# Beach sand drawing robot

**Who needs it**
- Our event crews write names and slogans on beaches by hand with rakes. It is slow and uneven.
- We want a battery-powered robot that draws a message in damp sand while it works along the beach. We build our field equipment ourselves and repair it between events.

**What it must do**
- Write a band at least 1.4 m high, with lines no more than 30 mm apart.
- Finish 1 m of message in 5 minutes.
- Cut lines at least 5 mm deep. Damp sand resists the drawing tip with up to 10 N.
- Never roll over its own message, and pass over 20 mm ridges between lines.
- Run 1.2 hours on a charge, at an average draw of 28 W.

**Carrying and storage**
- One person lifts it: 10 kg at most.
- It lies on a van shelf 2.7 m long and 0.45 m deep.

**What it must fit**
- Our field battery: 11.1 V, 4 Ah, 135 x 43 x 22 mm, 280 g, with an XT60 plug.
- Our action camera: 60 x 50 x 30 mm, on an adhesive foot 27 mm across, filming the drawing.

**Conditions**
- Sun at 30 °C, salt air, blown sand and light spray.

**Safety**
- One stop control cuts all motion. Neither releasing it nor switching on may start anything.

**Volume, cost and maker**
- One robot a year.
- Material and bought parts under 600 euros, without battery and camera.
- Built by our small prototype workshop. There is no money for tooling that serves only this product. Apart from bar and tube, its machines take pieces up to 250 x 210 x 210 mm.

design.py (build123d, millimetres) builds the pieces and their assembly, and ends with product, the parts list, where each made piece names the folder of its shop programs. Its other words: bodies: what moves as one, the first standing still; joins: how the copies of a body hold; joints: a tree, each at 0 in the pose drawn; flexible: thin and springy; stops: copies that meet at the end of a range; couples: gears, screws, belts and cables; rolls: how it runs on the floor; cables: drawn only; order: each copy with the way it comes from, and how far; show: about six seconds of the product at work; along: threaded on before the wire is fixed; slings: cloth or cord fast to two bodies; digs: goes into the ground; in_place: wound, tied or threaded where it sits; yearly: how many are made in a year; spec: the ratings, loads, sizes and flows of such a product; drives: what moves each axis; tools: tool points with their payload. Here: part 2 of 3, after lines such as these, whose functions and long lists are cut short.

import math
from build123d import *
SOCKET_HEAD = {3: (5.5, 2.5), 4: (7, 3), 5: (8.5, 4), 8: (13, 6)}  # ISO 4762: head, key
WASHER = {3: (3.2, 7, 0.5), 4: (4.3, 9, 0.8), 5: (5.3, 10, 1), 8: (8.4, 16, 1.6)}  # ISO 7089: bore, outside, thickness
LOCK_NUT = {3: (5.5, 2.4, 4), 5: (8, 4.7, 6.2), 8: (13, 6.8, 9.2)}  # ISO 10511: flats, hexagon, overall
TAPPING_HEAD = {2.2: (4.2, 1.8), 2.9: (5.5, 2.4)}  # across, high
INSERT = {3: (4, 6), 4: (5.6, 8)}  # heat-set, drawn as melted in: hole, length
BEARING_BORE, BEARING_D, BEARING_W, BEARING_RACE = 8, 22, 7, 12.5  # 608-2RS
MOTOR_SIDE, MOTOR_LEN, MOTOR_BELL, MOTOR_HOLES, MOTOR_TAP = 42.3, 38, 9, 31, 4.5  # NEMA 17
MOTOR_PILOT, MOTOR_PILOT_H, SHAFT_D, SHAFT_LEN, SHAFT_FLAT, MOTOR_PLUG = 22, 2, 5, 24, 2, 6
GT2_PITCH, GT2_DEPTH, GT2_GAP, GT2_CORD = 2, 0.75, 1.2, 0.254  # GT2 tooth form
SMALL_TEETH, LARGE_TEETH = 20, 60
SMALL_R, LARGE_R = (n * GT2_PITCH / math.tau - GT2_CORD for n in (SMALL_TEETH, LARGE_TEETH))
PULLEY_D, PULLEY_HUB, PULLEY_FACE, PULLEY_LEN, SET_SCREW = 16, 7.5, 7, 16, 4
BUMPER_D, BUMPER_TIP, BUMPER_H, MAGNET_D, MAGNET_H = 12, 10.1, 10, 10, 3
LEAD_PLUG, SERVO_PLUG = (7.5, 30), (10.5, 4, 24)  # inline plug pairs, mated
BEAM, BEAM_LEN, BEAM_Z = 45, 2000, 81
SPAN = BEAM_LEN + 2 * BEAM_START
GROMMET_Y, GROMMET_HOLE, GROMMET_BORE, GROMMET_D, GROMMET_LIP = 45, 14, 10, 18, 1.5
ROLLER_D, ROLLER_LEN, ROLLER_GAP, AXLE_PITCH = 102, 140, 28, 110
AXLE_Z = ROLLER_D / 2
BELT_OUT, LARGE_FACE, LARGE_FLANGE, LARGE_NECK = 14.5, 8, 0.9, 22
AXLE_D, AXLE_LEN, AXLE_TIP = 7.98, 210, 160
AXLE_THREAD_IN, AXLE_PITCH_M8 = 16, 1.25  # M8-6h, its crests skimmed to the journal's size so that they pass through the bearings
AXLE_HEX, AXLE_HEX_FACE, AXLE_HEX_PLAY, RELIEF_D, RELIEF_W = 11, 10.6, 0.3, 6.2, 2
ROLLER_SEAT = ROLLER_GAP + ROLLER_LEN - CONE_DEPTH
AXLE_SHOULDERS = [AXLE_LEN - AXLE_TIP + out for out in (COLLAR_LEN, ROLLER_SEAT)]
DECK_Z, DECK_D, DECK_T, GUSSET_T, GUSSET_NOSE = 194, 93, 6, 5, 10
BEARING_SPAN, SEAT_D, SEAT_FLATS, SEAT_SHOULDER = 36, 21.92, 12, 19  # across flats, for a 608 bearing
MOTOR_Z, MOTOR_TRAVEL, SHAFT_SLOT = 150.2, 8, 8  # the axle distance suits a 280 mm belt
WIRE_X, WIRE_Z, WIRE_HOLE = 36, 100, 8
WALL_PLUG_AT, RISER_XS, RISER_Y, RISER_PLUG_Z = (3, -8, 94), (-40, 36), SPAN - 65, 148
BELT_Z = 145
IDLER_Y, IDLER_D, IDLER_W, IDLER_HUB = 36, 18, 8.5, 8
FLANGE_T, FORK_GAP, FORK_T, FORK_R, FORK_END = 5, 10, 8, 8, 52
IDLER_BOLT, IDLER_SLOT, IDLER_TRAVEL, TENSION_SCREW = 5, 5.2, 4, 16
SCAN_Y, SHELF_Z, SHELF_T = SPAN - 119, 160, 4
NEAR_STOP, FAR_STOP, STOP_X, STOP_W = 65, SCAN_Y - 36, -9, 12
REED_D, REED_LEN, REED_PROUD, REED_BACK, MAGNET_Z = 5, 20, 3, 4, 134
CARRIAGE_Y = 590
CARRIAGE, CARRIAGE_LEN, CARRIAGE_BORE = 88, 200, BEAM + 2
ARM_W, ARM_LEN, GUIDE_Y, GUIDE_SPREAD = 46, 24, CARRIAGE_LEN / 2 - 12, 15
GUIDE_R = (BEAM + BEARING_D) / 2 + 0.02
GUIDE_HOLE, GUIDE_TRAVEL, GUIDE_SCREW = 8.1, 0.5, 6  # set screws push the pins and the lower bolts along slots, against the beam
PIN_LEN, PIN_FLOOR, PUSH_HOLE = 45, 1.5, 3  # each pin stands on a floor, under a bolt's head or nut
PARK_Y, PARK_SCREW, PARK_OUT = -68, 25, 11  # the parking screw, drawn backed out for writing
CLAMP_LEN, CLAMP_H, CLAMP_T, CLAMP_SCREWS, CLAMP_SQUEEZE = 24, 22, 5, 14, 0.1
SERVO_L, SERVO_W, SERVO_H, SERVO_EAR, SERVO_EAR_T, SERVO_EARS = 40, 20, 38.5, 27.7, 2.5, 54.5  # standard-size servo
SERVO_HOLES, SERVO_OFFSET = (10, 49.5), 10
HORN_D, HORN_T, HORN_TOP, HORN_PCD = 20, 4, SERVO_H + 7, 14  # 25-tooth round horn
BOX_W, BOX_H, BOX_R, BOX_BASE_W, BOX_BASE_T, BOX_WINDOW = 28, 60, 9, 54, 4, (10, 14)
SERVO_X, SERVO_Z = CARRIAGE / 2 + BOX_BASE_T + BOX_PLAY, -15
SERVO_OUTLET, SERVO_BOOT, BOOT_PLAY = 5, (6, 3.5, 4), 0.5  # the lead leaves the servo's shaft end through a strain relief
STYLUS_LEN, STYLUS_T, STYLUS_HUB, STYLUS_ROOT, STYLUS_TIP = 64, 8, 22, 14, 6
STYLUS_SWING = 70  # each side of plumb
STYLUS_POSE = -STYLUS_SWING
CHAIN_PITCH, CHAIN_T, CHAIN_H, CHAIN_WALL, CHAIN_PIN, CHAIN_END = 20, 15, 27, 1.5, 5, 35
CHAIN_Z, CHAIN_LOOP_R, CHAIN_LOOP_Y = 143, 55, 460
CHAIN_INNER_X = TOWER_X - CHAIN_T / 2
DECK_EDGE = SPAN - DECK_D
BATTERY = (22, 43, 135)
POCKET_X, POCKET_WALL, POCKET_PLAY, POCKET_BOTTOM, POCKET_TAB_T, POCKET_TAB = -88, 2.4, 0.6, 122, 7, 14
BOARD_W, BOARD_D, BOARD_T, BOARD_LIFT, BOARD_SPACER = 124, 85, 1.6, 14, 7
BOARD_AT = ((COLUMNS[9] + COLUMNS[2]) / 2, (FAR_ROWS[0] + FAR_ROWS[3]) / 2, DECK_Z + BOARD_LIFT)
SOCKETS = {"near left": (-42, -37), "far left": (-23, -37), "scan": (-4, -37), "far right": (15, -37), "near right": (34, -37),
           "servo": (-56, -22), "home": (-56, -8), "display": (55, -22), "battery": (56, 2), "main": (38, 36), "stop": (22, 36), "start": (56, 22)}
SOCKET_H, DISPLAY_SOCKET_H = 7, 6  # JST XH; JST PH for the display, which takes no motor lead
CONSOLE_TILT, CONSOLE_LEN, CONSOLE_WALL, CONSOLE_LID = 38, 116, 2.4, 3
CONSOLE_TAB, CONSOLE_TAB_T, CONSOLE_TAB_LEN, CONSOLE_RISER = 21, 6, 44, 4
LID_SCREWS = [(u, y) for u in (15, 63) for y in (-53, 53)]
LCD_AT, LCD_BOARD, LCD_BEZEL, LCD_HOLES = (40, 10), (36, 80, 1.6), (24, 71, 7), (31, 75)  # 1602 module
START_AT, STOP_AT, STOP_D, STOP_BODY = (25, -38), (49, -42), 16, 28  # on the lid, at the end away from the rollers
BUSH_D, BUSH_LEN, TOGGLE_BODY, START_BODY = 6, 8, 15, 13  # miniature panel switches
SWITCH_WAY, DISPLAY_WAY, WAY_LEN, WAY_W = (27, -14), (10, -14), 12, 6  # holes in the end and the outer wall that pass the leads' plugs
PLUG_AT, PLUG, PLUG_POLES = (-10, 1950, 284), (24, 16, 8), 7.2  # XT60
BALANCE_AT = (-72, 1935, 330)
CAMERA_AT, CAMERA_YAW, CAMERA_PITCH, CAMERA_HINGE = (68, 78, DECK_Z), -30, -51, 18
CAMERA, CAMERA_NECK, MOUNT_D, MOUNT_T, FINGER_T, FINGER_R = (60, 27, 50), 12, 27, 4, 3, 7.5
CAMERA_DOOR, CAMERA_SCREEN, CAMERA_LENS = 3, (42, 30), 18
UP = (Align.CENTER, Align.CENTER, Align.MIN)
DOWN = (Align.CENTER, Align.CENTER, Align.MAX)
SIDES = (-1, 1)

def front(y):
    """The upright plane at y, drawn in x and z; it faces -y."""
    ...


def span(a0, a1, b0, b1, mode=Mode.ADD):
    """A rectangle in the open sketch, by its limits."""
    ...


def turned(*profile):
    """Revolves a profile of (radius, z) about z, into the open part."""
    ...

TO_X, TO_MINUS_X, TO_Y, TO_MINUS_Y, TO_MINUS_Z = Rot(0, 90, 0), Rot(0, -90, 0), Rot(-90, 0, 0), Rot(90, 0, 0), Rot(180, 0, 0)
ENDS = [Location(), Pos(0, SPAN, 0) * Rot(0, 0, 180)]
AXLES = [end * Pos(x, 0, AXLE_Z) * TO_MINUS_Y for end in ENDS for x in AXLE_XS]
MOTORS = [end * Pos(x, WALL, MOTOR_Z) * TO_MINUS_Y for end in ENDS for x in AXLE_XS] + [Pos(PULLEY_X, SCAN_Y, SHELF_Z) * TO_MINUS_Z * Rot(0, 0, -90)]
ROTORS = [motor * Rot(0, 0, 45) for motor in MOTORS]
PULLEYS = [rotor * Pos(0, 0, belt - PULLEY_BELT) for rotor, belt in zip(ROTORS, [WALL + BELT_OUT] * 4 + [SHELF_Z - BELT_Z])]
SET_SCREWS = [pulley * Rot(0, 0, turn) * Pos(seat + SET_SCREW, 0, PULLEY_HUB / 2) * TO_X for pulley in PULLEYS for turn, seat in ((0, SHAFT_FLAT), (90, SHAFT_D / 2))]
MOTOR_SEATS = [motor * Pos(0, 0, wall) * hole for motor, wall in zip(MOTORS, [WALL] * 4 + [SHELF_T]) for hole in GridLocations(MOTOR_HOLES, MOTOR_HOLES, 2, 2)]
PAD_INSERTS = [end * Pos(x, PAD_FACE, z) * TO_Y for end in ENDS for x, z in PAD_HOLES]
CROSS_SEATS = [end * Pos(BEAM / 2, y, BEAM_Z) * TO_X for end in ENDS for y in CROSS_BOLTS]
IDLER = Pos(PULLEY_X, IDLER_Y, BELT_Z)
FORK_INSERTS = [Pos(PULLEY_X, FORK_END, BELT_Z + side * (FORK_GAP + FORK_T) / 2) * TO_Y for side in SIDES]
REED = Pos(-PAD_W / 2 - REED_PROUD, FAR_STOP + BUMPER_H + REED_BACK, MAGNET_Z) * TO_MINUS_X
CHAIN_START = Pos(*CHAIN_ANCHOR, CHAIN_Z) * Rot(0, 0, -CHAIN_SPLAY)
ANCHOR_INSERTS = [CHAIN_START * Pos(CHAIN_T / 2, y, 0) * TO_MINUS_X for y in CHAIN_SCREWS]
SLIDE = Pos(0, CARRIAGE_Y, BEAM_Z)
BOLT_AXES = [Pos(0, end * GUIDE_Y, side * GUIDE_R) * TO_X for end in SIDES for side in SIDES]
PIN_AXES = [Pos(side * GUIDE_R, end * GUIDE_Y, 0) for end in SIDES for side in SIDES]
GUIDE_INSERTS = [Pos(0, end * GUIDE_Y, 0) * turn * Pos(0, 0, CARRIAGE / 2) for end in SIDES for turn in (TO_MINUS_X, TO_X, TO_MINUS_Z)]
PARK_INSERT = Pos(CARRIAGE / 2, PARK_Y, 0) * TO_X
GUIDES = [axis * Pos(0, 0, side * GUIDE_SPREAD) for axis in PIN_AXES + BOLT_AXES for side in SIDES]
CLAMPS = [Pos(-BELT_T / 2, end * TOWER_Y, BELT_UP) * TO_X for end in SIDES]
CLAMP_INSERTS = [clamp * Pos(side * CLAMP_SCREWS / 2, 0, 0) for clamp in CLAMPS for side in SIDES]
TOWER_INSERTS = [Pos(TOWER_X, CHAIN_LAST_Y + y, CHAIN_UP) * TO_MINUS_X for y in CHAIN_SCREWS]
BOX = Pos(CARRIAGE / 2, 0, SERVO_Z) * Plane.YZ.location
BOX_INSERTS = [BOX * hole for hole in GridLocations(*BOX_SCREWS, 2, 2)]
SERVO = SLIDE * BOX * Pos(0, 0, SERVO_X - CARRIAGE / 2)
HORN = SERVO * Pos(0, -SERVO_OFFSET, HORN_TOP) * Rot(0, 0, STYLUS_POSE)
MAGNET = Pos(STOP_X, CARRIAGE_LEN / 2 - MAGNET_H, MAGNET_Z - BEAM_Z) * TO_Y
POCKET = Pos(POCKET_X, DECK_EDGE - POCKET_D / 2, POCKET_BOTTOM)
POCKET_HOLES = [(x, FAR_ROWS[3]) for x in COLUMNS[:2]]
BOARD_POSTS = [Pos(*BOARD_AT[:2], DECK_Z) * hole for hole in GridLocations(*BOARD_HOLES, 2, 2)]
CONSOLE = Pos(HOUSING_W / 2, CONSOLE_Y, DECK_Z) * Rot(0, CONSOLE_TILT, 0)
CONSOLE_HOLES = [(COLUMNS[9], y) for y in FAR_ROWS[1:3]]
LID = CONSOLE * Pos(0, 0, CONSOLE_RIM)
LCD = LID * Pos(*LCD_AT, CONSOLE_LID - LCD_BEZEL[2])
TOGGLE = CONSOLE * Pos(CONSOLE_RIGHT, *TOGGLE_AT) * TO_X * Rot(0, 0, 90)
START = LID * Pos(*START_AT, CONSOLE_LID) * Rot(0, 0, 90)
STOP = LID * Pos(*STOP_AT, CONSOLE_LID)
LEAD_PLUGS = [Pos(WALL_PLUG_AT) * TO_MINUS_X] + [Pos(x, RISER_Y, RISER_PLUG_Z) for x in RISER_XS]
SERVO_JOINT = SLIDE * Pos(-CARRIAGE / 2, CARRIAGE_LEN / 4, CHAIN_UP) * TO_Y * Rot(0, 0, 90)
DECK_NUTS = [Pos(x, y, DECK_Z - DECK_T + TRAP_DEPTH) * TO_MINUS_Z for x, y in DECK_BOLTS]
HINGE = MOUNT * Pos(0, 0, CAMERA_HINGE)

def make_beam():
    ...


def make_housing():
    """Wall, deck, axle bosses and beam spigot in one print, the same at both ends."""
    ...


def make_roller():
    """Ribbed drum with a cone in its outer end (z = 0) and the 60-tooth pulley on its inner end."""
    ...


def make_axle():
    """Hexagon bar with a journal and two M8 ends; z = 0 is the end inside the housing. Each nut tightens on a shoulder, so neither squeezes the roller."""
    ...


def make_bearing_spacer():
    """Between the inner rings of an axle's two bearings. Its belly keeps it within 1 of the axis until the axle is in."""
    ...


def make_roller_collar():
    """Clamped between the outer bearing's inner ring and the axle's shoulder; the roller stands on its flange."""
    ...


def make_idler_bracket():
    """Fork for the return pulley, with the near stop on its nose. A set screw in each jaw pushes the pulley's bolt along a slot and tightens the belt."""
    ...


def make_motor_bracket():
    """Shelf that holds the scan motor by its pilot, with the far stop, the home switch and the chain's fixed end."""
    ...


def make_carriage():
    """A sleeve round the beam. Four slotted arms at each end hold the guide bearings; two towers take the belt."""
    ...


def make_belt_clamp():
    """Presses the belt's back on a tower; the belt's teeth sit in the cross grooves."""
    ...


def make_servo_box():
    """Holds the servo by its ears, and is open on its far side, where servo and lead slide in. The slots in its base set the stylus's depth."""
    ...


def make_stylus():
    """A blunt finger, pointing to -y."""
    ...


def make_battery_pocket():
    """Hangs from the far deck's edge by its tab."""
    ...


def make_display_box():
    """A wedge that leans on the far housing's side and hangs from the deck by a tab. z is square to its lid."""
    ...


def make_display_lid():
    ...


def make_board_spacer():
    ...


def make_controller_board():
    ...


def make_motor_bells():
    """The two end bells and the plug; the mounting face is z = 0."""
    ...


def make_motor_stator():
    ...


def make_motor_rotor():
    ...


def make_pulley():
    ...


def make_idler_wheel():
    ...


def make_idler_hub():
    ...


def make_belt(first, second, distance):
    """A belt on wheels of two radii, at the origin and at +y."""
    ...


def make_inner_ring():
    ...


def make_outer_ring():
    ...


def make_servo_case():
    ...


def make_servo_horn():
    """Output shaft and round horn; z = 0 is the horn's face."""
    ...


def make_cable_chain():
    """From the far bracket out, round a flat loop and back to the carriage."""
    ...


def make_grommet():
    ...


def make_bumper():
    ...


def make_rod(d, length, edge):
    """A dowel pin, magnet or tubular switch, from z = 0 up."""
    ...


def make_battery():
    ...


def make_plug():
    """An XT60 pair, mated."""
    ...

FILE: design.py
def make_sleeve():
    """Heat-shrink over the two solder joints behind the plug."""
    with BuildPart() as sleeve:
        with BuildSketch(Plane.YZ):
            SlotOverall(PLUG[1], PLUG[2] + 1)
            with GridLocations(PLUG_POLES, 0, 2, 1):
                Circle(1.5, mode=Mode.SUBTRACT)
        extrude(amount=PLUG[0])
    return sleeve.part


def make_lead_plug():
    """A round inline pair, mated, along z; each half tapers to its lead."""
    r, end = LEAD_PLUG[0] / 2, LEAD_PLUG[1] / 2
    half = [(r - 0.4, 0), (r, 0.4), (r, end - 6), (r - 1.3, end), (0, end)]
    with BuildPart() as plug:
        turned(*half, *[(x, -z) for x, z in reversed(half[1:])])
    return plug.part


def make_servo_plug():
    """The servo's plug in the socket of its extension, along z."""
    with BuildPart() as plug:
        Box(*SERVO_PLUG)
        chamfer(plug.edges().filter_by(Axis.Z).group_by(Axis.Y)[0], 0.8)
    return plug.part


def make_balance_plug():
    with BuildPart() as plug:
        Box(4, 12, 7, align=UP)
    return plug.part


def make_display():
    with BuildPart() as display:
        Box(*LCD_BOARD, align=DOWN)
        Box(*LCD_BEZEL, align=UP)
        with Locations((6, -12, -LCD_BOARD[2])):
            Box(19, 40, 9, align=DOWN)
        with GridLocations(*LCD_HOLES, 2, 2):
            Hole(1.4)
    return display.part


def make_main_switch():
    """z = 0 is the outer face of the wall that it sits in."""
    with BuildPart() as switch:
        with Locations((0, 0, -CONSOLE_WALL)):
            Box(13, 8, 10, align=DOWN)
            Box(10, 0.8, TOGGLE_BODY, align=DOWN)
            Cylinder(BUSH_D / 2, BUSH_LEN, align=UP)
            Cylinder(1.5, 17.7, align=UP)
    return switch.part


def make_start_button():
    """z = 0 is the outer face of the lid."""
    with BuildPart() as button:
        with Locations((0, 0, -CONSOLE_LID)):
            Cylinder(4.5, 9, align=DOWN)
            Box(6, 0.8, START_BODY, align=DOWN)
            Cylinder(BUSH_D / 2, BUSH_LEN, align=UP)
            Cylinder(2, BUSH_LEN + 4, align=UP)
    return button.part


def make_panel_nut():
    with BuildPart() as nut:
        with BuildSketch():
            RegularPolygon(4, 6, major_radius=False)
            Circle(BUSH_D / 2, mode=Mode.SUBTRACT)
        extrude(amount=2)
    return nut.part


def make_stop_button():
    r = STOP_D / 2
    with BuildPart() as button:
        turned((0, -STOP_BODY), (r - 1, -STOP_BODY), (r - 1, -12), (r, -12), (r, 0), (r + 1.5, 0), (r + 1.5, 4), (6, 4), (6, 9), (12, 9), (12, 14), (8, 17), (0, 18))
    return button.part


def make_ring_nut():
    with BuildPart() as nut:
        Cylinder(STOP_D / 2 + 2, 4, align=UP)
        with PolarLocations(STOP_D / 2 + 2.3, 16):
            Cylinder(0.8, 4, align=UP, mode=Mode.SUBTRACT)
        Hole(STOP_D / 2)
    return nut.part


def fingers(xs, reach):
    """Hinge fingers of the camera mount in the open part: round the x axis, and on to z = reach."""
    with BuildSketch(*[Plane.YZ.offset(x * FINGER_T) for x in xs]) as finger:
        Circle(FINGER_R)
        span(-FINGER_R, FINGER_R, 0, reach)
        Circle(2.7, mode=Mode.SUBTRACT)
    extrude(finger.sketch, amount=FINGER_T / 2, both=True)


def make_camera_mount():
    with BuildPart() as mount:
        fingers((-2, 0, 2), MOUNT_T - CAMERA_HINGE)
        with Locations((0, 0, -CAMERA_HINGE)):
            Cylinder(MOUNT_D / 2, MOUNT_T, align=UP)
    return mount.part


def make_camera():
    """In its case, with hinged back door, screen, latch, buttons and lens port; it looks along +y."""
    w, t, h = CAMERA
    lens = (-w / 5, CAMERA_NECK + h * 0.6)
    with BuildPart() as camera:
        with Locations((0, 0, CAMERA_NECK)):
            Box(w, t, h, align=UP)
        fillet(camera.edges().filter_by(Axis.Y), 5)
        chamfer(camera.faces().filter_by(Axis.Y).edges(), 1)
        with BuildSketch(front(-t / 2)):
            with Locations((0, CAMERA_NECK + h / 2)):
                RectangleRounded(w - 4, h - 4, 3)
        extrude(amount=CAMERA_DOOR)
        with BuildSketch(front(-t / 2 - CAMERA_DOOR)):
            with Locations((0, CAMERA_NECK + h / 2)):
                RectangleRounded(*CAMERA_SCREEN, 1.5)
        extrude(amount=-0.8, mode=Mode.SUBTRACT)
        with Locations(Pos(0, -t / 2 - 1, CAMERA_NECK + 2) * TO_X):
            Cylinder(2.5, 0.7 * w)
        with BuildSketch(front(t / 2)):
            with Locations(lens):
                RectangleRounded(26, 26, 6)
        extrude(amount=-7)
        with BuildSketch(front(t / 2 + 7)):
            with Locations(lens):
                Circle(CAMERA_LENS / 2)
        extrude(amount=1, mode=Mode.SUBTRACT)
        with Locations(Pos(-w / 2, 0, CAMERA_NECK + h / 3) * TO_MINUS_X):
            Cylinder(3.5, 2.5, align=UP)
        with Locations((-w / 8, -3, CAMERA_NECK + h)):
            Box(w / 2, t - 4, 3, align=UP)
        with Locations((w / 3, 2, CAMERA_NECK + h)):
            Cylinder(4, 4, align=UP)
        fingers((-1, 1), CAMERA_NECK)
    return camera.part


def make_thumb_screw():
    with BuildPart() as screw:
        Cylinder(2.5, 22, align=DOWN)
        Cylinder(4.5, 8, align=UP)
        with BuildSketch(Plane.XY.offset(8)):
            with PolarLocations(3.5, 3):
                Circle(4.5)
        extrude(amount=8)
    return screw.part


def make_parking_screw():
    """A knurled M4 thumb screw; z = 0 is the underside of its head."""
    with BuildPart() as screw:
        turned((0, -PARK_SCREW), (1.5, -PARK_SCREW), (2, 0.5 - PARK_SCREW), (2, 0), (4, 0), (4, 4), (8, 4), (8, 9.5), (0, 9.5))
    return screw.part


def make_screw(d, length):
    head, key = SOCKET_HEAD[d]
    with BuildPart() as screw:
        turned((0, -length), (0.38 * d, -length), (d / 2, 0.12 * d - length), (d / 2, 0), (head / 2, 0), (head / 2, 0.9 * d), (0.45 * head, d), (0, d))
        with BuildSketch(Plane.XY.offset(d)):
            RegularPolygon(key / 2, 6, major_radius=False)
        extrude(amount=-0.55 * d, mode=Mode.SUBTRACT)
    return screw.part


def make_set_screw(length):
    with BuildPart() as screw:
        turned((0, -length), (1.15, -length), (1.5, 0.35 - length), (1.5, 0), (0, 0))
        with BuildSketch():
            RegularPolygon(0.75, 6, major_radius=False)
        extrude(amount=-1.5, mode=Mode.SUBTRACT)
    return screw.part


def make_tapping_screw(d, length):
    head, high = TAPPING_HEAD[d]
    with BuildPart() as screw:
        turned((0, -length), (0.1 * d, -length), (d / 2, 0.8 * d - length), (d / 2, 0), (head / 2, 0), (head / 2, 0.6 * high), (head / 3, high), (0, high))
        with Locations(*[Pos(0, 0, high) * Rot(0, 0, turn) for turn in (0, 90)]):
            Box(head / 2, d / 5, high / 2, align=DOWN, mode=Mode.SUBTRACT)
    return screw.part


def make_washer(d):
    bore, outside, thickness = WASHER[d]
    with BuildPart() as washer:
        Cylinder(outside / 2, thickness, align=UP)
        Hole(bore / 2)
    return washer.part


def make_lock_nut(d):
    flats, hexagon, overall = LOCK_NUT[d]
    with BuildPart() as nut:
        with BuildSketch():
            RegularPolygon(flats / 2, 6, major_radius=False)
        extrude(amount=hexagon)
        with Locations((0, 0, hexagon)):
            Cone(0.47 * flats, 0.4 * flats, overall - hexagon, align=UP)
        Hole(d / 2)
    return nut.part


def make_insert(d):
    hole, length = INSERT[d]
    with BuildPart() as insert:
        Cylinder(hole / 2, length, align=DOWN)
        Hole(d / 2)
    return insert.part


def on(places, z=0):
    """The same places, moved along their own z."""
    return [place * Pos(0, 0, z) for place in places]


def under(places, z):
    """The same places, moved along their own z and turned over."""
    return [place * TO_MINUS_Z for place in on(places, z)]


# ---- Every copy's place, by piece
GUIDE_BOLTS = [SLIDE * axis for axis in BOLT_AXES]
CHAIN_INSERTS = ANCHOR_INSERTS + [SLIDE * hole for hole in TOWER_INSERTS]
BOX_SEATS = on([SLIDE * hole for hole in BOX_INSERTS], BOX_BASE_T)
FORK_WASHERS = on([IDLER], FORK_GAP / 2 + FORK_T) + under([IDLER], -FORK_GAP / 2 - FORK_T)
BEARINGS = [ring for axle in AXLES for ring in under([axle], -BEARING_SPAN + BEARING_W) + on([axle], -BEARING_W)] + on([SLIDE * guide for guide in GUIDES], -BEARING_W / 2)
M8_WASHERS = on(AXLES, ROLLER_SEAT) + on(GUIDE_BOLTS, ARM_W / 2) + under(GUIDE_BOLTS, -ARM_W / 2)
AT = {
    "Beam": [Pos(0, SPAN / 2, BEAM_Z)],
    "Housing": ENDS,
    "Grommet": [end * Pos(0, GROMMET_Y, BEAM_Z + BEAM / 2) for end in ENDS],
    "Cross bolt": CROSS_SEATS,
    "Lock nut M5": under(CROSS_SEATS, -BEAM) + on(FORK_WASHERS[1:], WASHER[5][2]) + [HINGE * Pos(-2.5 * FINGER_T, 0, 0) * TO_MINUS_X],
    "Roller": under(AXLES, ROLLER_GAP + ROLLER_LEN),
    "Axle": on(AXLES, AXLE_TIP - AXLE_LEN),
    "Bearing spacer": under(AXLES, -BEARING_W),
    "Roller collar": AXLES,
    "Inner ring": BEARINGS,
    "Outer ring": BEARINGS,
    "Washer M8": M8_WASHERS,
    "Lock nut M8": on(M8_WASHERS[:8], WASHER[8][2]) + under(AXLES, -BEARING_SPAN),
    "Motor bells": MOTORS,
    "Motor stator": MOTORS,
    "Motor rotor": ROTORS,
    "Pulley": PULLEYS,
    "Set screw": SET_SCREWS,
    "Roller belt": on(AXLES, BELT_OUT),
    "Washer M3": MOTOR_SEATS + BOX_SEATS,
    "Screw M3x10": on(MOTOR_SEATS[:16] + BOX_SEATS, WASHER[3][2]) + on([SLIDE * hole for hole in CLAMP_INSERTS], CLAMP_T),
    "Screw M3x12": [HORN * Pos(0, 0, STYLUS_T) * hole for hole in PolarLocations(HORN_PCD / 2, 4)],
    "Screw M3x8": on(MOTOR_SEATS[16:], WASHER[3][2]),
    "Screw M3x6": on(CHAIN_INSERTS, CHAIN_WALL),
    "Insert M4": PAD_INSERTS + [SLIDE * PARK_INSERT],
    "Washer M4": on(PAD_INSERTS, FLANGE_T),
    "Screw M4x12": on(PAD_INSERTS, FLANGE_T + WASHER[4][2]),
    "Idler bracket": [Location()],
    "Idler wheel": [IDLER],
    "Idler hub": [IDLER],
    "Washer M5": FORK_WASHERS,
    "Idler bolt": on(FORK_WASHERS[:1], WASHER[5][2]),
    "Tension screw": on(FORK_INSERTS, IDLER_Y + IDLER_BOLT / 2 + TENSION_SCREW - FORK_END),
    "Motor bracket": [Location()],
    "Home switch": on([REED], -REED_LEN),
    "Bumper": [Pos(STOP_X, NEAR_STOP - BUMPER_H, BELT_Z) * TO_MINUS_Y, Pos(STOP_X, FAR_STOP + BUMPER_H, BELT_Z) * TO_Y],
    "Scan belt": [IDLER],
    "Carriage": [SLIDE],
    "Guide pin": on([SLIDE * axis for axis in PIN_AXES], PIN_FLOOR - ARM_W / 2),
    "Guide bolt": on(M8_WASHERS[8:], WASHER[8][2]),
    "Magnet": [SLIDE * MAGNET],
    "Parking screw": on([SLIDE * PARK_INSERT], PARK_OUT),
    "Insert M3": CHAIN_INSERTS + [SLIDE * hole for hole in CLAMP_INSERTS + BOX_INSERTS + GUIDE_INSERTS] + FORK_INSERTS,
    "Guide screw": on([SLIDE * hole for hole in GUIDE_INSERTS], GUIDE_R + BEARING_BORE / 2 + GUIDE_SCREW - CARRIAGE / 2),
    "Belt clamp": [SLIDE * clamp for clamp in CLAMPS],
    "Servo box": [SLIDE * BOX],
    "Servo case": [SERVO],
    "Servo horn": [HORN],
    "Stylus": [HORN],
    "Tapping screw": [SERVO * Pos(0, 0, SERVO_EAR + SERVO_EAR_T) * hole for hole in GridLocations(*SERVO_HOLES, 2, 2)] + [LID * Pos(u, y, CONSOLE_LID) for u, y in LID_SCREWS],
    "Cable chain": [Location()],
    "Servo plug": [SERVO_JOINT],
    "Lead plug": LEAD_PLUGS,
    "Battery pocket": [POCKET],
    "Battery": on([POCKET], POCKET_WALL),
    "Battery plug": [Pos(PLUG_AT)],
    "Sleeve": [Pos(PLUG_AT) * Pos(PLUG[0] / 2 + 1.5, 0, 0)],
    "Balance plug": [Pos(BALANCE_AT)],
    "Board spacer": BOARD_POSTS,
    "Controller board": [Pos(BOARD_AT)],
    "Screw M3x25": on(BOARD_POSTS, BOARD_LIFT + BOARD_T),
    "Screw M3x16": [Pos(x, y, DECK_Z + tab) for holes, tab in ((CONSOLE_HOLES, CONSOLE_TAB_T), (POCKET_HOLES, POCKET_TAB_T)) for x, y in holes],
    "Lock nut M3": DECK_NUTS,
    "Display box": [CONSOLE],
    "Display lid": [LID],
    "Display": [LCD],
    "Display screw": under([LCD * hole for hole in GridLocations(*LCD_HOLES, 2, 2)], -LCD_BOARD[2]),
    "Main switch": [TOGGLE],
    "Start button": [START],
    "Panel nut": [TOGGLE, START],
    "Stop button": [STOP],
    "Ring nut": under([STOP], -CONSOLE_LID),
    "Camera mount": [HINGE],
    "Camera": [HINGE * Rot(CAMERA_PITCH, 0, 0)],
    "Thumb screw": [HINGE * Pos(2.5 * FINGER_T, 0, 0) * TO_X],
}


def placed(name, piece):
    return [place * piece for place in AT[name]]


if __name__ == "__main__":
    assembly = Compound(children=[
        *placed("Beam", make_beam()),  # Beam
        *placed("Housing", make_housing()),  # Housing
        *placed("Grommet", make_grommet()),  # Grommet
        *placed("Cross bolt", make_screw(5, 55)),  # Cross bolt
        *placed("Lock nut M5", make_lock_nut(5)),  # Lock nut M5
        *placed("Roller", make_roller()),  # Roller
        *placed("Axle", make_axle()),  # Axle
        *placed("Bearing spacer", make_bearing_spacer()),  # Bearing spacer
        *placed("Roller collar", make_roller_collar()),  # Roller collar
        *placed("Inner ring", make_inner_ring()),  # Inner ring
        *placed("Outer ring", make_outer_ring()),  # Outer ring
        *placed("Washer M8", make_washer(8)),  # Washer M8
        *placed("Lock nut M8", make_lock_nut(8)),  # Lock nut M8
        *placed("Motor bells", make_motor_bells()),  # Motor bells
        *placed("Motor stator", make_motor_stator()),  # Motor stator
        *placed("Motor rotor", make_motor_rotor()),  # Motor rotor
        *placed("Pulley", make_pulley()),  # Pulley
        *placed("Set screw", make_set_screw(SET_SCREW)),  # Set screw
        *placed("Roller belt", make_belt(LARGE_R, SMALL_R, MOTOR_Z - AXLE_Z)),  # Roller belt
        *placed("Washer M3", make_washer(3)),  # Washer M3
        *placed("Screw M3x10", make_screw(3, 10)),  # Screw M3x10
        *placed("Screw M3x8", make_screw(3, 8)),  # Screw M3x8
        *placed("Screw M3x6", make_screw(3, 6)),  # Screw M3x6
        *placed("Insert M4", make_insert(4)),  # Insert M4
        *placed("Washer M4", make_washer(4)),  # Washer M4
        *placed("Screw M4x12", make_screw(4, 12)),  # Screw M4x12
        *placed("Idler bracket", make_idler_bracket()),  # Idler bracket
        *placed("Idler wheel", make_idler_wheel()),  # Idler wheel
        *placed("Idler hub", make_idler_hub()),  # Idler hub
        *placed("Washer M5", make_washer(5)),  # Washer M5
        *placed("Idler bolt", make_screw(IDLER_BOLT, 35)),  # Idler bolt
        *placed("Tension screw", make_set_screw(TENSION_SCREW)),  # Tension screw
        *placed("Motor bracket", make_motor_bracket()),  # Motor bracket
        *placed("Home switch", make_rod(REED_D, REED_LEN, 0.3)),  # Home switch
        *placed("Bumper", make_bumper()),  # Bumper
        *placed("Scan belt", make_belt(SMALL_R, SMALL_R, SCAN_Y - IDLER_Y)),  # Scan belt
        *placed("Carriage", make_carriage()),  # Carriage
        *placed("Guide pin", make_rod(BEARING_BORE, PIN_LEN, 0.8)),  # Guide pin
        *placed("Guide bolt", make_screw(8, 60)),  # Guide bolt
        *placed("Magnet", make_rod(MAGNET_D, MAGNET_H, 0.2)),  # Magnet
        *placed("Parking screw", make_parking_screw()),  # Parking screw
        *placed("Insert M3", make_insert(3)),  # Insert M3
        *placed("Guide screw", make_set_screw(GUIDE_SCREW)),  # Guide screw
        *placed("Belt clamp", make_belt_clamp()),  # Belt clamp
        *placed("Servo box", make_servo_box()),  # Servo box
        *placed("Servo case", make_servo_case()),  # Servo case
        *placed("Servo horn", make_servo_horn()),  # Servo horn
        *placed("Stylus", make_stylus()),  # Stylus
        *placed("Screw M3x12", make_screw(3, 12)),  # Screw M3x12
        *placed("Tapping screw", make_tapping_screw(2.9, 9.5)),  # Tapping screw
        *placed("Cable chain", make_cable_chain()),  # Cable chain
        *placed("Servo plug", make_servo_plug()),  # Servo plug
        *placed("Lead plug", make_lead_plug()),  # Lead plug
        *placed("Battery pocket", make_battery_pocket()),  # Battery pocket
        *placed("Battery", make_battery()),  # Battery
        *placed("Battery plug", make_plug()),  # Battery plug
        *placed("Sleeve", make_sleeve()),  # Sleeve
        *placed("Balance plug", make_balance_plug()),  # Balance plug
        *placed("Board spacer", make_board_spacer()),  # Board spacer
        *placed("Controller board", make_controller_board()),  # Controller board
        *placed("Screw M3x25", make_screw(3, 25)),  # Screw M3x25
        *placed("Screw M3x16", make_screw(3, 16)),  # Screw M3x16
        *placed("Lock nut M3", make_lock_nut(3)),  # Lock nut M3
        *placed("Display box", make_display_box()),  # Display box
        *placed("Display lid", make_display_lid()),  # Display lid
        *placed("Display", make_display()),  # Display
        *placed("Display screw", make_tapping_screw(2.2, 6.5)),  # Display screw
        *placed("Main switch", make_main_switch()),  # Main switch
        *placed("Start button", make_start_button()),  # Start button
        *placed("Panel nut", make_panel_nut()),  # Panel nut
        *placed("Stop button", make_stop_button()),  # Stop button
        *placed("Ring nut", make_ring_nut()),  # Ring nut
        *placed("Camera mount", make_camera_mount()),  # Camera mount
        *placed("Camera", make_camera()),  # Camera
        *placed("Thumb screw", make_thumb_screw()),  # Thumb screw
    ])


def copies(name, *numbers):
    """Names of the numbered copies of a piece, or of all of them."""
    return [f"{name}-{n}" for n in numbers or range(1, len(AT[name]) + 1)]


def point(place, *offset):
    return [round(v, 3) for v in (place * Pos(offset or (0, 0, 0))).position]


def way(place):
    return [round(v, 5) for v in place.z_axis.direction]


def put(name, numbers, travel, sense=1, together=()):
    """One step for each numbered copy, which comes along its own z, with the other parts of its unit."""
    return [{"put": [f"{part}-{n}" for part in (name, *together)], "from": [sense * v for v in way(AT[name][n - 1])], "travel": travel} for n in numbers]


def run(first, count):
    return range(first, first + count)


def motor(n):
    """Motor n with its pulley on the flat."""
    return put("Motor bells", [n], 50, -1, ("Motor stator", "Motor rotor")) + put("Pulley", [n], 25) + put("Set screw", run(2 * n - 1, 2), 10)


def end_unit(end, on_deck=()):
    """Housing 1 or 2: first what is bolted through its deck, then bearings, roller motors, axles and rollers."""
    steps = [*put("Housing", [end], 0), *put("Insert M4", run(4 * end - 3, 4), 12), *on_deck]
    for n in run(2 * end - 1, 2):
        steps += put("Inner ring", [2 * n], 12, 1, ["Outer ring"]) + put("Bearing spacer", [n], 45) + put("Inner ring", [2 * n - 1], 25, 1, ["Outer ring"])
        steps += motor(n) + put("Washer M3", run(4 * n - 3, 4), 5) + put("Screw M3x10", run(4 * n - 3, 4), 15)
        # A spanner on the hexagon holds the axle for the inner nut, the roller holds it for the outer; 6 N m each
        steps += put("Roller collar", [n], 10) + put("Axle", [n], 65) + put("Lock nut M8", [8 + n], 20) + put("Roller", [n], 160, -1)
        # The endless belt is hung on the axle before the roller, and worked over the flanges after it
        steps += [{"put": copies("Roller belt", n), "in_place": "wound"}] + put("Washer M8", [n], 30) + put("Lock nut M8", [n], 30)
    return steps


def bracket_screws(end):
    return put("Washer M4", run(4 * end - 3, 4), 5) + put("Screw M4x12", run(4 * end - 3, 4), 15)


def bends(body, d, *corners):
    """A cable's way on one body: straight runs between corners, joined by bends of 3.2 diameters' radius."""
    points = [Vector(corner) for corner in corners]
    heads = [(b - a).normalized() for a, b in zip(points, points[1:])]
    path = [(points[0], heads[0])]
    for corner, a, b in zip(points[1:], heads, heads[1:]):
        back = 3.2 * d * math.tan(math.radians(a.get_angle(b)) / 2)
        path += [(corner - a * back, a), (corner + b * back, b)]
    path.append((points[-1], heads[-1]))
    return [[body, [round(v, 2) for v in p], [round(v, 4) for v in head]] for p, head in path]


def cable(d, finish, *corners):
    return {"d": d, "finish": finish, "through": bends("frame", d, *corners)}


def socket(name, z=None, dx=0, dy=0):
    """Where a lead meets its socket on the board, or the point above it at height z."""
    return BOARD_AT[0] + SOCKETS[name][0] + dx, BOARD_AT[1] + SOCKETS[name][1] + dy, z or BOARD_AT[2] + BOARD_T + SOCKET_H


def over_deck(name, x, y, top):
    """Up before the far deck's edge and over into a socket."""
    return (x, y, top), socket(name, top), socket(name)


def motor_plug(n, out=0):
    return point(MOTORS[n - 1], 0, -MOTOR_SIDE / 2 - MOTOR_PLUG - out, MOTOR_BELL / 2 - MOTOR_LEN)


def pole(side, x, z=0):
    """A point in line with one pole of the battery plug."""
    return point(Pos(PLUG_AT), x, side * PLUG_POLES / 2, z)


def plug_end(n, side, out=0):
    """Where a lead meets one end of an inline plug, or a point in line with it."""
    return point(LEAD_PLUGS[n - 1], 0, 0, side * (LEAD_PLUG[1] / 2 + out))


def through_beam(x, n):
    """Down through the near grommet, along the beam, out of the far grommet and up into inline plug n."""
    return [(x, y, z) for y, z in ((GROMMET_Y, 121 + 2 * x), (GROMMET_Y, 92), (SPAN - GROMMET_Y, 92), (SPAN - GROMMET_Y, 118))] + [plug_end(n, -1, 15), plug_end(n, -1)]


def out_of_box(du, dw):
    """One switch lead's way through the display box's end wall, from outside."""
    return [point(CONSOLE, SWITCH_WAY[0] + du, y, SWITCH_WAY[1] + dw) for y in (74 + du + dw, 44)]


def printed(name, material):
    return {"folder": name.lower().replace(" ", "_"), "material": material, "finish": "#dd1018 plastic"}


def tapped(d, pitch, ends):
    return [{"male": False, "d": d, "pitch": pitch, "from": list(a), "to": list(b)} for a, b in ends]


STEPPER = "NEMA 17 stepper motor 42x38, 0.4 N m, 1.5 A, 2.3 ohm, 12 V drive"
HOBBY_SERVO = "waterproof steel-gear servo DS3235 6 V 2.1 A, 3.1 N m, with round horn"
RETURN_PULLEY = "GT2 idler pulley 20 teeth, 5 mm bore, on ball bearings"
SCAN_RANGE = [NEAR_STOP + CARRIAGE_LEN / 2 - CARRIAGE_Y, FAR_STOP - CARRIAGE_LEN / 2 - CARRIAGE_Y]
SCAN_RATIO = 360 / (SMALL_TEETH * GT2_PITCH)  # degrees of the motor for each mm
DRAG = 10  # newtons, at the finger's tip
FOUR, SIXTEEN = run(1, 4), run(1, 16)
POLE_COLOURS = ("red rubber", "black rubber")
LEAD, THIN = 3.5, 2.5  # four-core motor leads; single cores and signal leads

PLUMB, FORWARD, BACKWARD = -STYLUS_POSE, -STYLUS_POSE - STYLUS_SWING, -STYLUS_POSE + STYLUS_SWING
UNDER_DECK, RISE_Y, TERMINAL_Z = 177, DECK_EDGE - 15, BOARD_AT[2] + BOARD_T + 4
BATTERY_TOP = POCKET_BOTTOM + POCKET_WALL + BATTERY[2]
SERVO_LEAD = bends("carriage", 3, point(SERVO, 0, -SERVO_L / 2 - SERVO_BOOT[1], SERVO_OUTLET), *[(x, CARRIAGE_Y + y, z) for x, y, z in (
    (SERVO_X + SERVO_OUTLET, 0, 30), (SERVO_X + SERVO_OUTLET, 32, 30), (SERVO_X + SERVO_OUTLET, 32, 127), (20, 0, 127), (-CARRIAGE / 2, 0, 127), (-CARRIAGE / 2, 28, CHAIN_Z))],
    point(SERVO_JOINT, 0, 0, -SERVO_PLUG[2] / 2))
SERVO_EXTENSION = (
    bends("carriage", 3, point(SERVO_JOINT, 0, 0, SERVO_PLUG[2] / 2), *[(x, CARRIAGE_Y + y, CHAIN_Z) for x, y in ((-CARRIAGE / 2, 70), (-47, 80), (-47, 94), (CHAIN_INNER_X, 94), (CHAIN_INNER_X, 0))])
    + [["carriage", [CHAIN_INNER_X - CHAIN_LOOP_R * (1 - math.cos(a)), CHAIN_LOOP_Y - CHAIN_LOOP_R * math.sin(a), CHAIN_Z], [-math.sin(a), -math.cos(a), 0]] for a in (k * math.pi / 4 for k in range(5))]
    + bends("frame", 3, point(CHAIN_START), point(CHAIN_START, 0, 20, 0), point(CHAIN_START, -16, 30, 0), (-64, 1928, 190), *over_deck("servo", -64, 1928, 232)))

product = {
    "name": "Beach sand drawing robot",
    "yearly": 1,
    "pieces": {
        "Beam": {"folder": "beam", "material": "aluminium 6063-T6", "finish": "aluminium"},
        "Housing": printed("Housing", "PETG"),  # its motors are on for a tenth of the time
        "Motor bracket": printed("Motor bracket", "ASA"),  # the scan motor sheds 5.2 W and stands at up to 78 C on a 30 C day; ASA softens at 95
        **{name: printed(name, "PLA") for name in (
            "Roller", "Idler bracket", "Carriage", "Belt clamp", "Servo box", "Stylus", "Battery pocket", "Display box", "Display lid", "Board spacer")},
        "Axle": {"folder": "axle", "material": "stainless steel 303", "finish": "stainless steel", "threads": [
            {"male": True, "d": 8, "pitch": AXLE_PITCH_M8, "from": [0, 0, a], "to": [0, 0, b]} for a, b in ((0, AXLE_THREAD_IN), (AXLE_LEN, AXLE_SHOULDERS[1] + RELIEF_W))]},
        "Bearing spacer": {"folder": "bearing_spacer", "material": "aluminium 6061-T6", "finish": "aluminium"},
        "Roller collar": {"folder": "roller_collar", "material": "aluminium 6061-T6", "finish": "aluminium"},
        "Controller board": {"folder": "controller_board", "material": "FR4", "finish": "black plastic"},
        **{name: {"bought": standard, "finish": "stainless steel"} for name, standard in {
            "Cross bolt": "ISO4762 M5x55", "Idler bolt": "ISO4762 M5x35", "Guide bolt": "ISO4762 M8x60", "Set screw": "ISO4026 M3x4", "Guide screw": "ISO4026 M3x6",
            "Tension screw": "ISO4026 M3x16", "Tapping screw": "TAPPING 2.9x9.5", "Display screw": "TAPPING 2.2x6.5", "Inner ring": "BEARING 608", "Outer ring": "BEARING 608",
            **{f"Screw {size}": f"ISO4762 {size}" for size in ("M3x6", "M3x8", "M3x10", "M3x12", "M3x16", "M3x25", "M4x12")},
            **{f"Washer M{d}": f"ISO7089 M{d}" for d in WASHER}, **{f"Lock nut M{d}": f"ISO10511 M{d}" for d in LOCK_NUT}}.items()},
        # 7.972 to 7.987 across: the pins slide by hand through the 608 bearings' bores of 7.992 to 8.000
        "Guide pin": {"bought": f"ground pin {BEARING_BORE} f7 x {PIN_LEN}, chamfered", "material": "stainless steel", "finish": "stainless steel", "grams": 18},
        "Insert M3": {"bought": "INSERT M3x6"},
        "Insert M4": {"bought": "heat-set insert M4x8, knurled 6.3, for a 5.6 hole", "material": "brass", "finish": "brass", "grams": 1,
                      "threads": tapped(4, 0.7, [((0, 0, 0), (0, 0, -INSERT[4][1]))])},
        "Bumper": {"bought": f"FOOT {BUMPER_D}x{BUMPER_H}"},
        "Magnet": {"bought": f"MAGNET {MAGNET_D}x{MAGNET_H}"},
        "Parking screw": {"bought": f"knurled thumb screw M4x{PARK_SCREW}, with nylon patch", "material": "stainless steel", "finish": "stainless steel", "grams": 13,
                          "threads": [{"male": True, "d": 4, "pitch": 0.7, "from": [0, 0, 0], "to": [0, 0, -PARK_SCREW]}]},
        "Main switch": {"bought": "toggle switch, on-off, 24 V 6 A", "material": "steel", "finish": "chrome", "grams": 5,
                        "threads": [{"male": True, "d": BUSH_D, "pitch": 0.75, "from": [0, 0, BUSH_LEN - CONSOLE_WALL], "to": [0, 0, -CONSOLE_WALL]}]},
        "Start button": {"bought": "push button switch, momentary, normally open, 24 V 1 A", "material": "steel", "finish": "chrome", "grams": 3,
                         "threads": [{"male": True, "d": BUSH_D, "pitch": 0.75, "from": [0, 0, BUSH_LEN - CONSOLE_LID], "to": [0, 0, -CONSOLE_LID]}]},
        "Panel nut": {"bought": "panel nut M6x0.75", "material": "brass", "finish": "chrome", "grams": 0.4, "threads": tapped(BUSH_D, 0.75, [((0, 0, 0), (0, 0, 2))])},
        "Motor bells": {"bought": STEPPER, "material": "aluminium", "finish": "aluminium", "grams": 70,
                        "threads": tapped(3, 0.5, [(point(hole), point(hole, 0, 0, -MOTOR_TAP)) for hole in GridLocations(MOTOR_HOLES, MOTOR_HOLES, 2, 2)])},
        "Motor stator": {"bought": STEPPER, "material": "steel", "finish": "black paint", "grams": 145},
        "Motor rotor": {"bought": STEPPER, "material": "steel", "finish": "steel", "grams": 65},
        "Pulley": {"bought": "GT2 pulley 20 teeth, 5 mm bore", "material": "aluminium", "finish": "aluminium", "grams": 6,
                   "threads": tapped(3, 0.5, [[point(Rot(0, 0, turn), r, 0, PULLEY_HUB / 2) for r in (PULLEY_D / 2, SHAFT_D / 2)] for turn in (0, 90)])},
        "Idler wheel": {"bought": RETURN_PULLEY, "material": "aluminium", "finish": "aluminium", "grams": 3},
        "Idler hub": {"bought": RETURN_PULLEY, "material": "steel", "finish": "steel", "grams": 2},
        "Roller belt": {"bought": "timing belt 280-2GT-6", "material": "rubber", "finish": "black rubber", "grams": 2},
        "Scan belt": {"bought": "timing belt GT2, 6 mm wide, 3790 long", "material": "rubber", "finish": "black rubber", "grams": 30},
        "Servo case": {"bought": HOBBY_SERVO, "material": "plastic", "finish": "black plastic", "grams": 56},
        "Servo horn": {"bought": HOBBY_SERVO, "material": "aluminium", "finish": "aluminium", "grams": 8,
                       "threads": tapped(3, 0.5, [(point(hole), point(hole, 0, 0, -HORN_T)) for hole in PolarLocations(HORN_PCD / 2, 4)])},
        "Cable chain": {"bought": "cable drag chain 10x20 R38, 1.8 m, with end brackets", "material": "PA6", "finish": "black plastic", "grams": 270, "flexible": True},
        "Servo plug": {"bought": "servo connector pair, keyed, 3 poles, 3 A", "material": "PA6", "finish": "black plastic", "grams": 2},
        "Lead plug": {"bought": "sealed inline connector pair, keyed, 4 poles, 2 A", "material": "PA6", "finish": "black plastic", "grams": 3},
        "Grommet": {"bought": "grommet 14x10 for a 2 mm wall", "material": "rubber", "finish": "black rubber", "grams": 1},
        "Home switch": {"bought": "sealed tubular reed switch 5x20, 24 V 0.5 A", "material": "plastic", "finish": "black plastic", "grams": 2},
        "Battery": {"bought": "LiPo battery 3S 11.1 V 4000 mAh 20 A with protection board and thermistor", "material": "plastic", "finish": "white plastic", "grams": 280},
        "Battery plug": {"bought": "XT60 connector pair, 30 A", "material": "PA6", "finish": "yellow plastic", "grams": 7},
        # Shrunk over the plug's solder joints; it stands off the plug on the leads
        "Sleeve": {"bought": "heat-shrink sleeve 16 mm", "material": "plastic", "finish": "black plastic", "grams": 1},
        "Balance plug": {"bought": "JST XH balance plug, 4 poles", "material": "PA6", "finish": "white plastic", "grams": 1},
        "Display": {"bought": "LCD module 1602 with I2C backpack, 5 V 0.2 W", "material": "plastic", "finish": "#2c2250 plastic", "grams": 35},
        "Stop button": {"bought": "emergency stop switch 16 mm, latching, normally closed, 24 V 6 A", "material": "plastic", "finish": "red plastic", "grams": 14,
                        "threads": [{"male": True, "d": STOP_D, "pitch": 1, "from": [0, 0, 0], "to": [0, 0, -12]}]},
        "Ring nut": {"bought": "knurled ring nut M16x1", "material": "plastic", "finish": "black plastic", "grams": 1, "threads": tapped(STOP_D, 1, [((0, 0, 0), (0, 0, 4))])},
        "Camera": {"bought": "action camera in a waterproof case, self-contained", "material": "plastic", "finish": "white plastic", "grams": 130},
        "Camera mount": {"bought": "adhesive three-finger camera mount", "material": "plastic", "finish": "black plastic", "grams": 7},
        "Thumb screw": {"bought": "thumb screw M5x22", "material": "steel", "finish": "black plastic", "grams": 7, "threads": [{"male": True, "d": 5, "pitch": 0.8, "from": [0, 0, 0], "to": [0, 0, -22]}]},
    },
    "bodies": {
        "frame": ["Beam-1"],
        **{f"roller {n}": [f"{name}-{n}" for name in ("Roller", "Axle", "Bearing spacer", "Roller collar", "Washer M8")]
           + copies("Lock nut M8", n, n + 8) + copies("Inner ring", 2 * n - 1, 2 * n) for n in FOUR},
        **{f"rotor {n}": [f"Motor rotor-{n}", f"Pulley-{n}", *copies("Set screw", 2 * n - 1, 2 * n)] for n in run(1, 5)},
        "idler": ["Idler wheel-1"],
        "carriage": ["Carriage-1", "Parking screw-1", "Insert M4-9", "Magnet-1", "Servo box-1", "Servo case-1", "Servo plug-1", *copies("Belt clamp"), *copies("Guide pin"), *copies("Guide bolt"), *copies("Guide screw"),
                     *copies("Inner ring", *run(9, 16)), *copies("Washer M8", *run(5, 8)), *copies("Lock nut M8", *run(5, 4)), *copies("Insert M3", *run(3, 16)),
                     *copies("Washer M3", *run(21, 4)), *copies("Screw M3x10", *run(17, 8)), *copies("Screw M3x6", 3, 4), *copies("Tapping screw", *FOUR)],
        **{f"guide {n}": [f"Outer ring-{8 + n}"] for n in SIXTEEN},
        "stylus": ["Stylus-1", "Servo horn-1", *copies("Screw M3x12")],
    },
    "joins": [
        *[[f"Outer ring-{n}", f"Housing-{(n + 3) // 4}", "press"] for n in run(1, 8)],
        # The knurled inserts are melted in with a hot tip
        *[[f"Insert M4-{n}", f"Housing-{(n + 3) // 4}", "press"] for n in run(1, 8)],
        *[[insert, host, "press"] for insert, host in zip(copies("Insert M3"), ["Motor bracket-1"] * 2 + ["Carriage-1"] * 16 + ["Idler bracket-1"] * 2)],
        ["Bumper-1", "Idler bracket-1", "glue"], ["Bumper-2", "Motor bracket-1", "glue"], ["Home switch-1", "Motor bracket-1", "glue"],
        ["Insert M4-9", "Carriage-1", "press"], ["Magnet-1", "Carriage-1", "glue"], ["Camera mount-1", "Housing-1", "glue"], ["Battery-1", "Battery pocket-1", "rests"],
    ],
    "joints": [
        *[{"name": f"roller {n}", "type": "hinge", "on": "frame", "moves": f"roller {n}", "at": point(AXLES[n - 1]), "axis": [0, 1, 0]} for n in FOUR],
        {"name": "scan", "type": "slide", "on": "frame", "moves": "carriage", "at": point(SLIDE), "axis": [0, 1, 0], "range": SCAN_RANGE},
        {"name": "stylus", "type": "hinge", "on": "carriage", "moves": "stylus", "at": point(HORN), "axis": [1, 0, 0], "range": [FORWARD, BACKWARD]},
        *[{"name": f"rotor {n}", "type": "hinge", "on": "frame", "moves": f"rotor {n}", "at": point(MOTORS[n - 1]), "axis": [0, 1, 0] if n < 5 else [0, 0, -1]} for n in run(1, 5)],
        {"name": "idler", "type": "hinge", "on": "frame", "moves": "idler", "at": point(IDLER), "axis": [0, 0, -1]},
        *[{"name": f"guide {n}", "type": "hinge", "on": "carriage", "moves": f"guide {n}", "at": point(SLIDE * GUIDES[n - 1]), "axis": way(GUIDES[n - 1])} for n in SIXTEEN],
    ],
    "stops": [{"joint": "scan", "at": at, "between": ["Carriage-1", bumper]} for at, bumper in zip(SCAN_RANGE, copies("Bumper"))],
    "couples": [
        *[{"follows": f"rotor {n}", "drive": f"roller {n}", "between": [f"Pulley-{n}", f"Roller-{n}"], "belt": f"Roller belt-{n}"} for n in FOUR],
        {"follows": "rotor 5", "drive": "scan", "ratio": SCAN_RATIO, "between": ["Pulley-5", "Belt clamp-2"], "belt": "Scan belt-1"},
        {"follows": "idler", "drive": "rotor 5", "between": ["Idler wheel-1", "Pulley-5"], "belt": "Scan belt-1"},
    ],
    "rolls": {"along": [1, 0, 0], "wheels": [[f"roller {n}", f"Roller-{n}"] for n in FOUR]},
    "slings": [["Cable chain-1", "frame", "carriage"]],
    "digs": ["Stylus-1"],
    # Steppers at 1.5 A: 0.4 N m holding; 0.27 N m at the rollers' 33 rpm, geared 3 to 1; 0.2 N m at the scan's 450 rpm, on a 6.37 mm radius
    # Servo: 3.1 N m stalled and a third of that for good; 10 N of drag on the plumb finger asks 0.64 N m and 0.43 A
    "drives": [
        *[{"joint": f"roller {n}", "by": [f"Motor stator-{n}", f"Motor rotor-{n}"], "rated": 0.8, "peak": 1.2, "speed": 67} for n in FOUR],
        {"joint": "scan", "by": ["Motor stator-5", "Motor rotor-5"], "rated": 30, "peak": 62, "speed": 300},
        {"joint": "stylus", "by": ["Servo case-1", "Servo horn-1"], "rated": 1.0, "peak": 3.1, "speed": 400},
    ],
    "tools": [{"on": "Stylus-1", "at": point(HORN, 0, -STYLUS_LEN, STYLUS_T / 2), "payload_kg": 0}],
    # Rails
    #   VSW   11.1 V, 7.5 A: battery, XT60, J1, fuse F1, main switch on J2. Feeds the Nano and the stop button.
    #   VRUN  11.1 V, 5 A: VSW through the normally closed stop button on J3. Feeds relay K1 and the start button.
    #   VMOT  11.1 V, 5 A: VRUN through one 8 A contact of K1. Feeds drivers A2 to A6 and converter U1.
    #         The start button on J12 pulls K1 in and its other contact holds it, so neither switching on nor releasing the stop starts anything.
    #         With K1 open, suppressor D5 holds what a pushed or sliding carriage generates to 20 V.
    #   VSRV  6 V, 3 A: converter U1, for the servo.   +5V  5 V, 0.1 A: the Nano's regulator, for logic and display.
    # Loads and inputs
    #   near left motor: A2, J4, lead through the beam       far left motor: A3, J5
    #   scan motor: A4, J6                                   far right motor: A5, J7
    #   near right motor: A6, J8, lead across the near wall and through the beam
    #   Each DRV8825 is set to 1.5 A a coil. The rollers' four are on only while they advance (D7), the scan's while it writes (D8).
    #   servo: D9 and VSRV, J9, lead in the chain            home switch: D10, J10, two cores
    #   display: I2C and +5V, J11 (JST PH), grey lead        stop and start: VMOT is sensed on A1; battery: sensed on A0
    # Leads go in finished. The round plugs of the two in the beam pass the wall's holes and the grommets, before the housings go on;
    # the servo's own lead ends on the carriage, in the socket of the extension that stays in the chain.
    "cables": [
        cable(LEAD, "black rubber", motor_plug(1), motor_plug(1, 15), *through_beam(-2, 2)),
        cable(LEAD, "black rubber", motor_plug(2), motor_plug(2, 23), (WIRE_X, 19, WIRE_Z), (WIRE_X, WALL_PLUG_AT[1], WIRE_Z), plug_end(1, -1, 3), plug_end(1, -1)),
        cable(LEAD, "black rubber", plug_end(1, 1), plug_end(1, 1, 4), (-WIRE_X, WALL_PLUG_AT[1], WIRE_Z), (-WIRE_X, 36, WIRE_Z + 3), *through_beam(2, 3)),
        *[cable(LEAD, "black rubber", plug_end(n, 1), plug_end(n, 1, 14), (x, RISE_Y, UNDER_DECK), *over_deck(name, x, RISE_Y, 232)) for n, name, x in ((2, "near left", -44), (3, "near right", 38))],
        cable(LEAD, "black rubber", motor_plug(3), motor_plug(3, 13), (42, RISER_Y, 110), (42, RISER_Y, UNDER_DECK), (44, RISE_Y, UNDER_DECK), *over_deck("far right", 44, RISE_Y, 240)),
        cable(LEAD, "black rubber", motor_plug(4), motor_plug(4, 13), (-46, RISER_Y, 110), (-46, RISER_Y, UNDER_DECK), (-50, RISE_Y, UNDER_DECK), *over_deck("far left", -50, RISE_Y, 240)),
        cable(LEAD, "black rubber", motor_plug(5), motor_plug(5, 13), *over_deck("scan", *motor_plug(5, 13)[:2], 250)),
        *[{"d": 3, "finish": "black rubber", "through": lead} for lead in (SERVO_LEAD, SERVO_EXTENSION)],
        *[cable(1.8, "black rubber", point(REED, 0, side), point(REED, 0, side, 7), point(REED, 40, side, 7), (-56 + side, 1908 + side, 230), (-30 + side, 1940 + 2 * side, 275 - side),
                socket("home", 262, 0, -side), socket("home", None, 0, -side)) for side in SIDES],
        cable(4, "grey rubber", socket("display", BOARD_AT[2] + BOARD_T + DISPLAY_SOCKET_H), socket("display", 239), (118, 1982, 212), (215, 1982, 192),
              point(CONSOLE, 112, *DISPLAY_WAY), point(CONSOLE, LCD_AT[0] + 15.5, *DISPLAY_WAY)),
        *[cable(3, colour, (POCKET_X + 6, 1922 + side * 3, BATTERY_TOP), (POCKET_X + 6, 1930 + side * 3, 294), pole(side, -52, 18), pole(side, -22), pole(side, -PLUG[0] / 2))
          for side, colour in zip(SIDES, POLE_COLOURS)],
        *[cable(3, colour, pole(side, PLUG[0] / 2), pole(side, 46), socket("battery", 264, 12, side * 2.5), socket("battery", 238, 34, side * 2.5),
                socket("battery", TERMINAL_Z, 30, side * 2.5), socket("battery", TERMINAL_Z, 4, side * 2.5)) for side, colour in zip(SIDES, POLE_COLOURS)],
        cable(THIN, "red rubber", (POCKET_X + 3, 1905, BATTERY_TOP), (POCKET_X + 3, 1905, 285), (*BALANCE_AT[:2], 320), BALANCE_AT),
        *[cable(THIN, "red rubber", socket("main", TERMINAL_Z, side * 2.5, 4), socket("main", TERMINAL_Z, side * 2.5, 26), *out_of_box(side * 1.4, 0),
                point(TOGGLE, -side * 3, 0, -CONSOLE_WALL - TOGGLE_BODY - 13 + side * 2), point(TOGGLE, -side * 3, 0, -CONSOLE_WALL - TOGGLE_BODY)) for side in SIDES],
        *[cable(THIN, "red rubber", socket("stop", TERMINAL_Z, side * 2.5, 4), socket("stop", TERMINAL_Z, side * 2.5, 26), *out_of_box(side * 1.4, -2.8),
                point(STOP, side * 3, 52, -STOP_BODY - 10), point(STOP, side * 3, 0, -STOP_BODY - 10), point(STOP, side * 3, 0, -STOP_BODY)) for side in SIDES],
        *[cable(1.8, "black rubber", socket("start", None, 0, side), socket("start", 226 - side, 0, side), socket("start", 222, 14 + side, 40), *out_of_box(side + 1, 2.4),
                point(START, 24, -4 - side, -CONSOLE_LID - START_BODY - 3), point(START, side * 2, 0, -CONSOLE_LID - START_BODY - 8 + side),
                point(START, side * 2, 0, -CONSOLE_LID - START_BODY)) for side in SIDES],
        # Stay cord, from the battery pocket's screw to the chain
        cable(3, "black fabric", (POCKET_HOLES[1][0], POCKET_HOLES[1][1] - 3, DECK_Z + POCKET_TAB_T + 2), (-111, 1200, CHAIN_Z + CHAIN_H / 2 + 1.5)),
    ],
    # Set screws, and screws in motors, inserts and horn, go in with medium threadlocker of a kind that spares plastics;
    # the parking screw goes in dry, on its nylon patch
    "order": [
        {"group": "idler", "steps": put("Idler bracket", [1], 0) + put("Insert M3", [19, 20], 10) + [{"put": ["Idler wheel-1", "Idler hub-1"], "from": [1, 0, 0], "travel": 25}]
         + put("Washer M5", [1, 2], 5) + put("Idler bolt", [1], 40) + put("Lock nut M5", [5], 12) + put("Bumper", [1], 5, -1)},
        {"group": "near unit", "steps": end_unit(1) + [{"put": ["@idler"], "from": [0, 1, 0], "travel": 90}] + bracket_screws(1)},
        {"group": "scan motor", "steps": motor(5)},
        {"group": "scan drive", "steps": put("Motor bracket", [1], 0) + put("Insert M3", [1, 2], 10) + [{"put": ["@scan motor"], "from": [0, 0, 1], "travel": 30}]
         + put("Washer M3", run(17, 4), 5) + put("Screw M3x8", FOUR, 12) + put("Home switch", [1], 25) + put("Bumper", [2], 5, -1)},
        {"group": "lid", "steps": put("Display lid", [1], 0) + put("Display", [1], 12, -1) + put("Display screw", FOUR, 10)
         + put("Start button", [1], 15, -1) + put("Panel nut", [2], 12) + put("Stop button", [1], 32) + put("Ring nut", [1], 30)},
        {"group": "console", "steps": put("Display box", [1], 0) + [{"put": ["Main switch-1"], "path": [[-19 * v for v in way(TOGGLE)], [40 * v for v in way(LID)]]}] + put("Panel nut", [1], 18)
         + [{"put": ["@lid"], "from": way(LID), "travel": 35}] + put("Tapping screw", run(5, 4), 12)},
        {"group": "far unit", "steps": end_unit(2, [{"put": ["@console"], "from": [1, 0, 0], "travel": 30}] + put("Screw M3x16", [1, 2], 20) + put("Lock nut M3", [1, 2], 9)
         + put("Board spacer", FOUR, 5) + put("Controller board", [1], 10) + put("Screw M3x25", FOUR, 30) + put("Lock nut M3", run(5, 4), 9))
         + [{"put": ["@scan drive"], "from": [0, -1, 0], "travel": 90}] + bracket_screws(2)},
        {"group": "servo", "steps": put("Servo box", [1], 0) + [{"put": ["Servo case-1", "Servo horn-1"], "from": [0, 1, 0], "travel": 40}] + put("Tapping screw", FOUR, 12)},
        # The guide bolts' lock nuts are only run up snug, 0.5 N m: holes and set screws keep the setting
        {"group": "carriage", "steps": put("Carriage", [1], 0) + put("Insert M3", run(3, 16), 10) + put("Magnet", [1], 5) + put("Insert M4", [9], 12)
         + [{"put": [f"Inner ring-{8 + n}", f"Outer ring-{8 + n}"], "from": [0, math.copysign(1, GUIDES[n - 1].position.Y), 0], "travel": 26} for n in SIXTEEN]
         + put("Guide pin", FOUR, 55) + put("Washer M8", run(5, 8), 5) + put("Guide bolt", FOUR, 65) + put("Lock nut M8", run(5, 4), 15) + put("Guide screw", run(1, 6), 10) + put("Parking screw", [1], 30)
         + [{"put": ["@servo"], "from": [1, 0, 0], "travel": 10}] + put("Washer M3", run(21, 4), 5) + put("Screw M3x10", run(17, 4), 15)
         + put("Stylus", [1], 10) + put("Screw M3x12", FOUR, 14)},
        {"put": ["Beam-1"]},
        {"put": ["@carriage"], "from": [0, -1, 0], "travel": 700},
        *put("Grommet", [1, 2], 8),
        {"put": ["@near unit"], "from": [0, -1, 0], "travel": 110},
        {"put": ["@far unit"], "from": [0, 1, 0], "travel": 150},
        *put("Cross bolt", FOUR, 60), *put("Lock nut M5", FOUR, 12),
        {"put": ["Scan belt-1"], "in_place": "threaded"},
        {"put": copies("Belt clamp"), "path": [[2, 0, 0], [0, 0, 30]]},
        *put("Screw M3x10", run(21, 4), 15), *put("Tension screw", [1, 2], 20),
        {"put": ["Cable chain-1"], "from": [-1, 0, 0], "travel": 30},
        *put("Screw M3x6", FOUR, 20),
        {"put": ["Servo plug-1", "Lead plug-1"], "from": [0, 0, 1], "travel": 20},
        {"put": copies("Lead plug", 2, 3), "from": [0, 0, -1], "travel": 20},
        *put("Battery pocket", [1], 10), *put("Screw M3x16", [3, 4], 20), *put("Lock nut M3", [3, 4], 9), *put("Battery", [1], 100),
        {"put": ["Balance plug-1", "Battery plug-1", "Sleeve-1"], "from": [0, 0, 1], "travel": 20},
        *put("Camera mount", [1], 10), *put("Camera", [1], 20), *put("Thumb screw", [1], 25), *put("Lock nut M5", [6], 10),
    ],
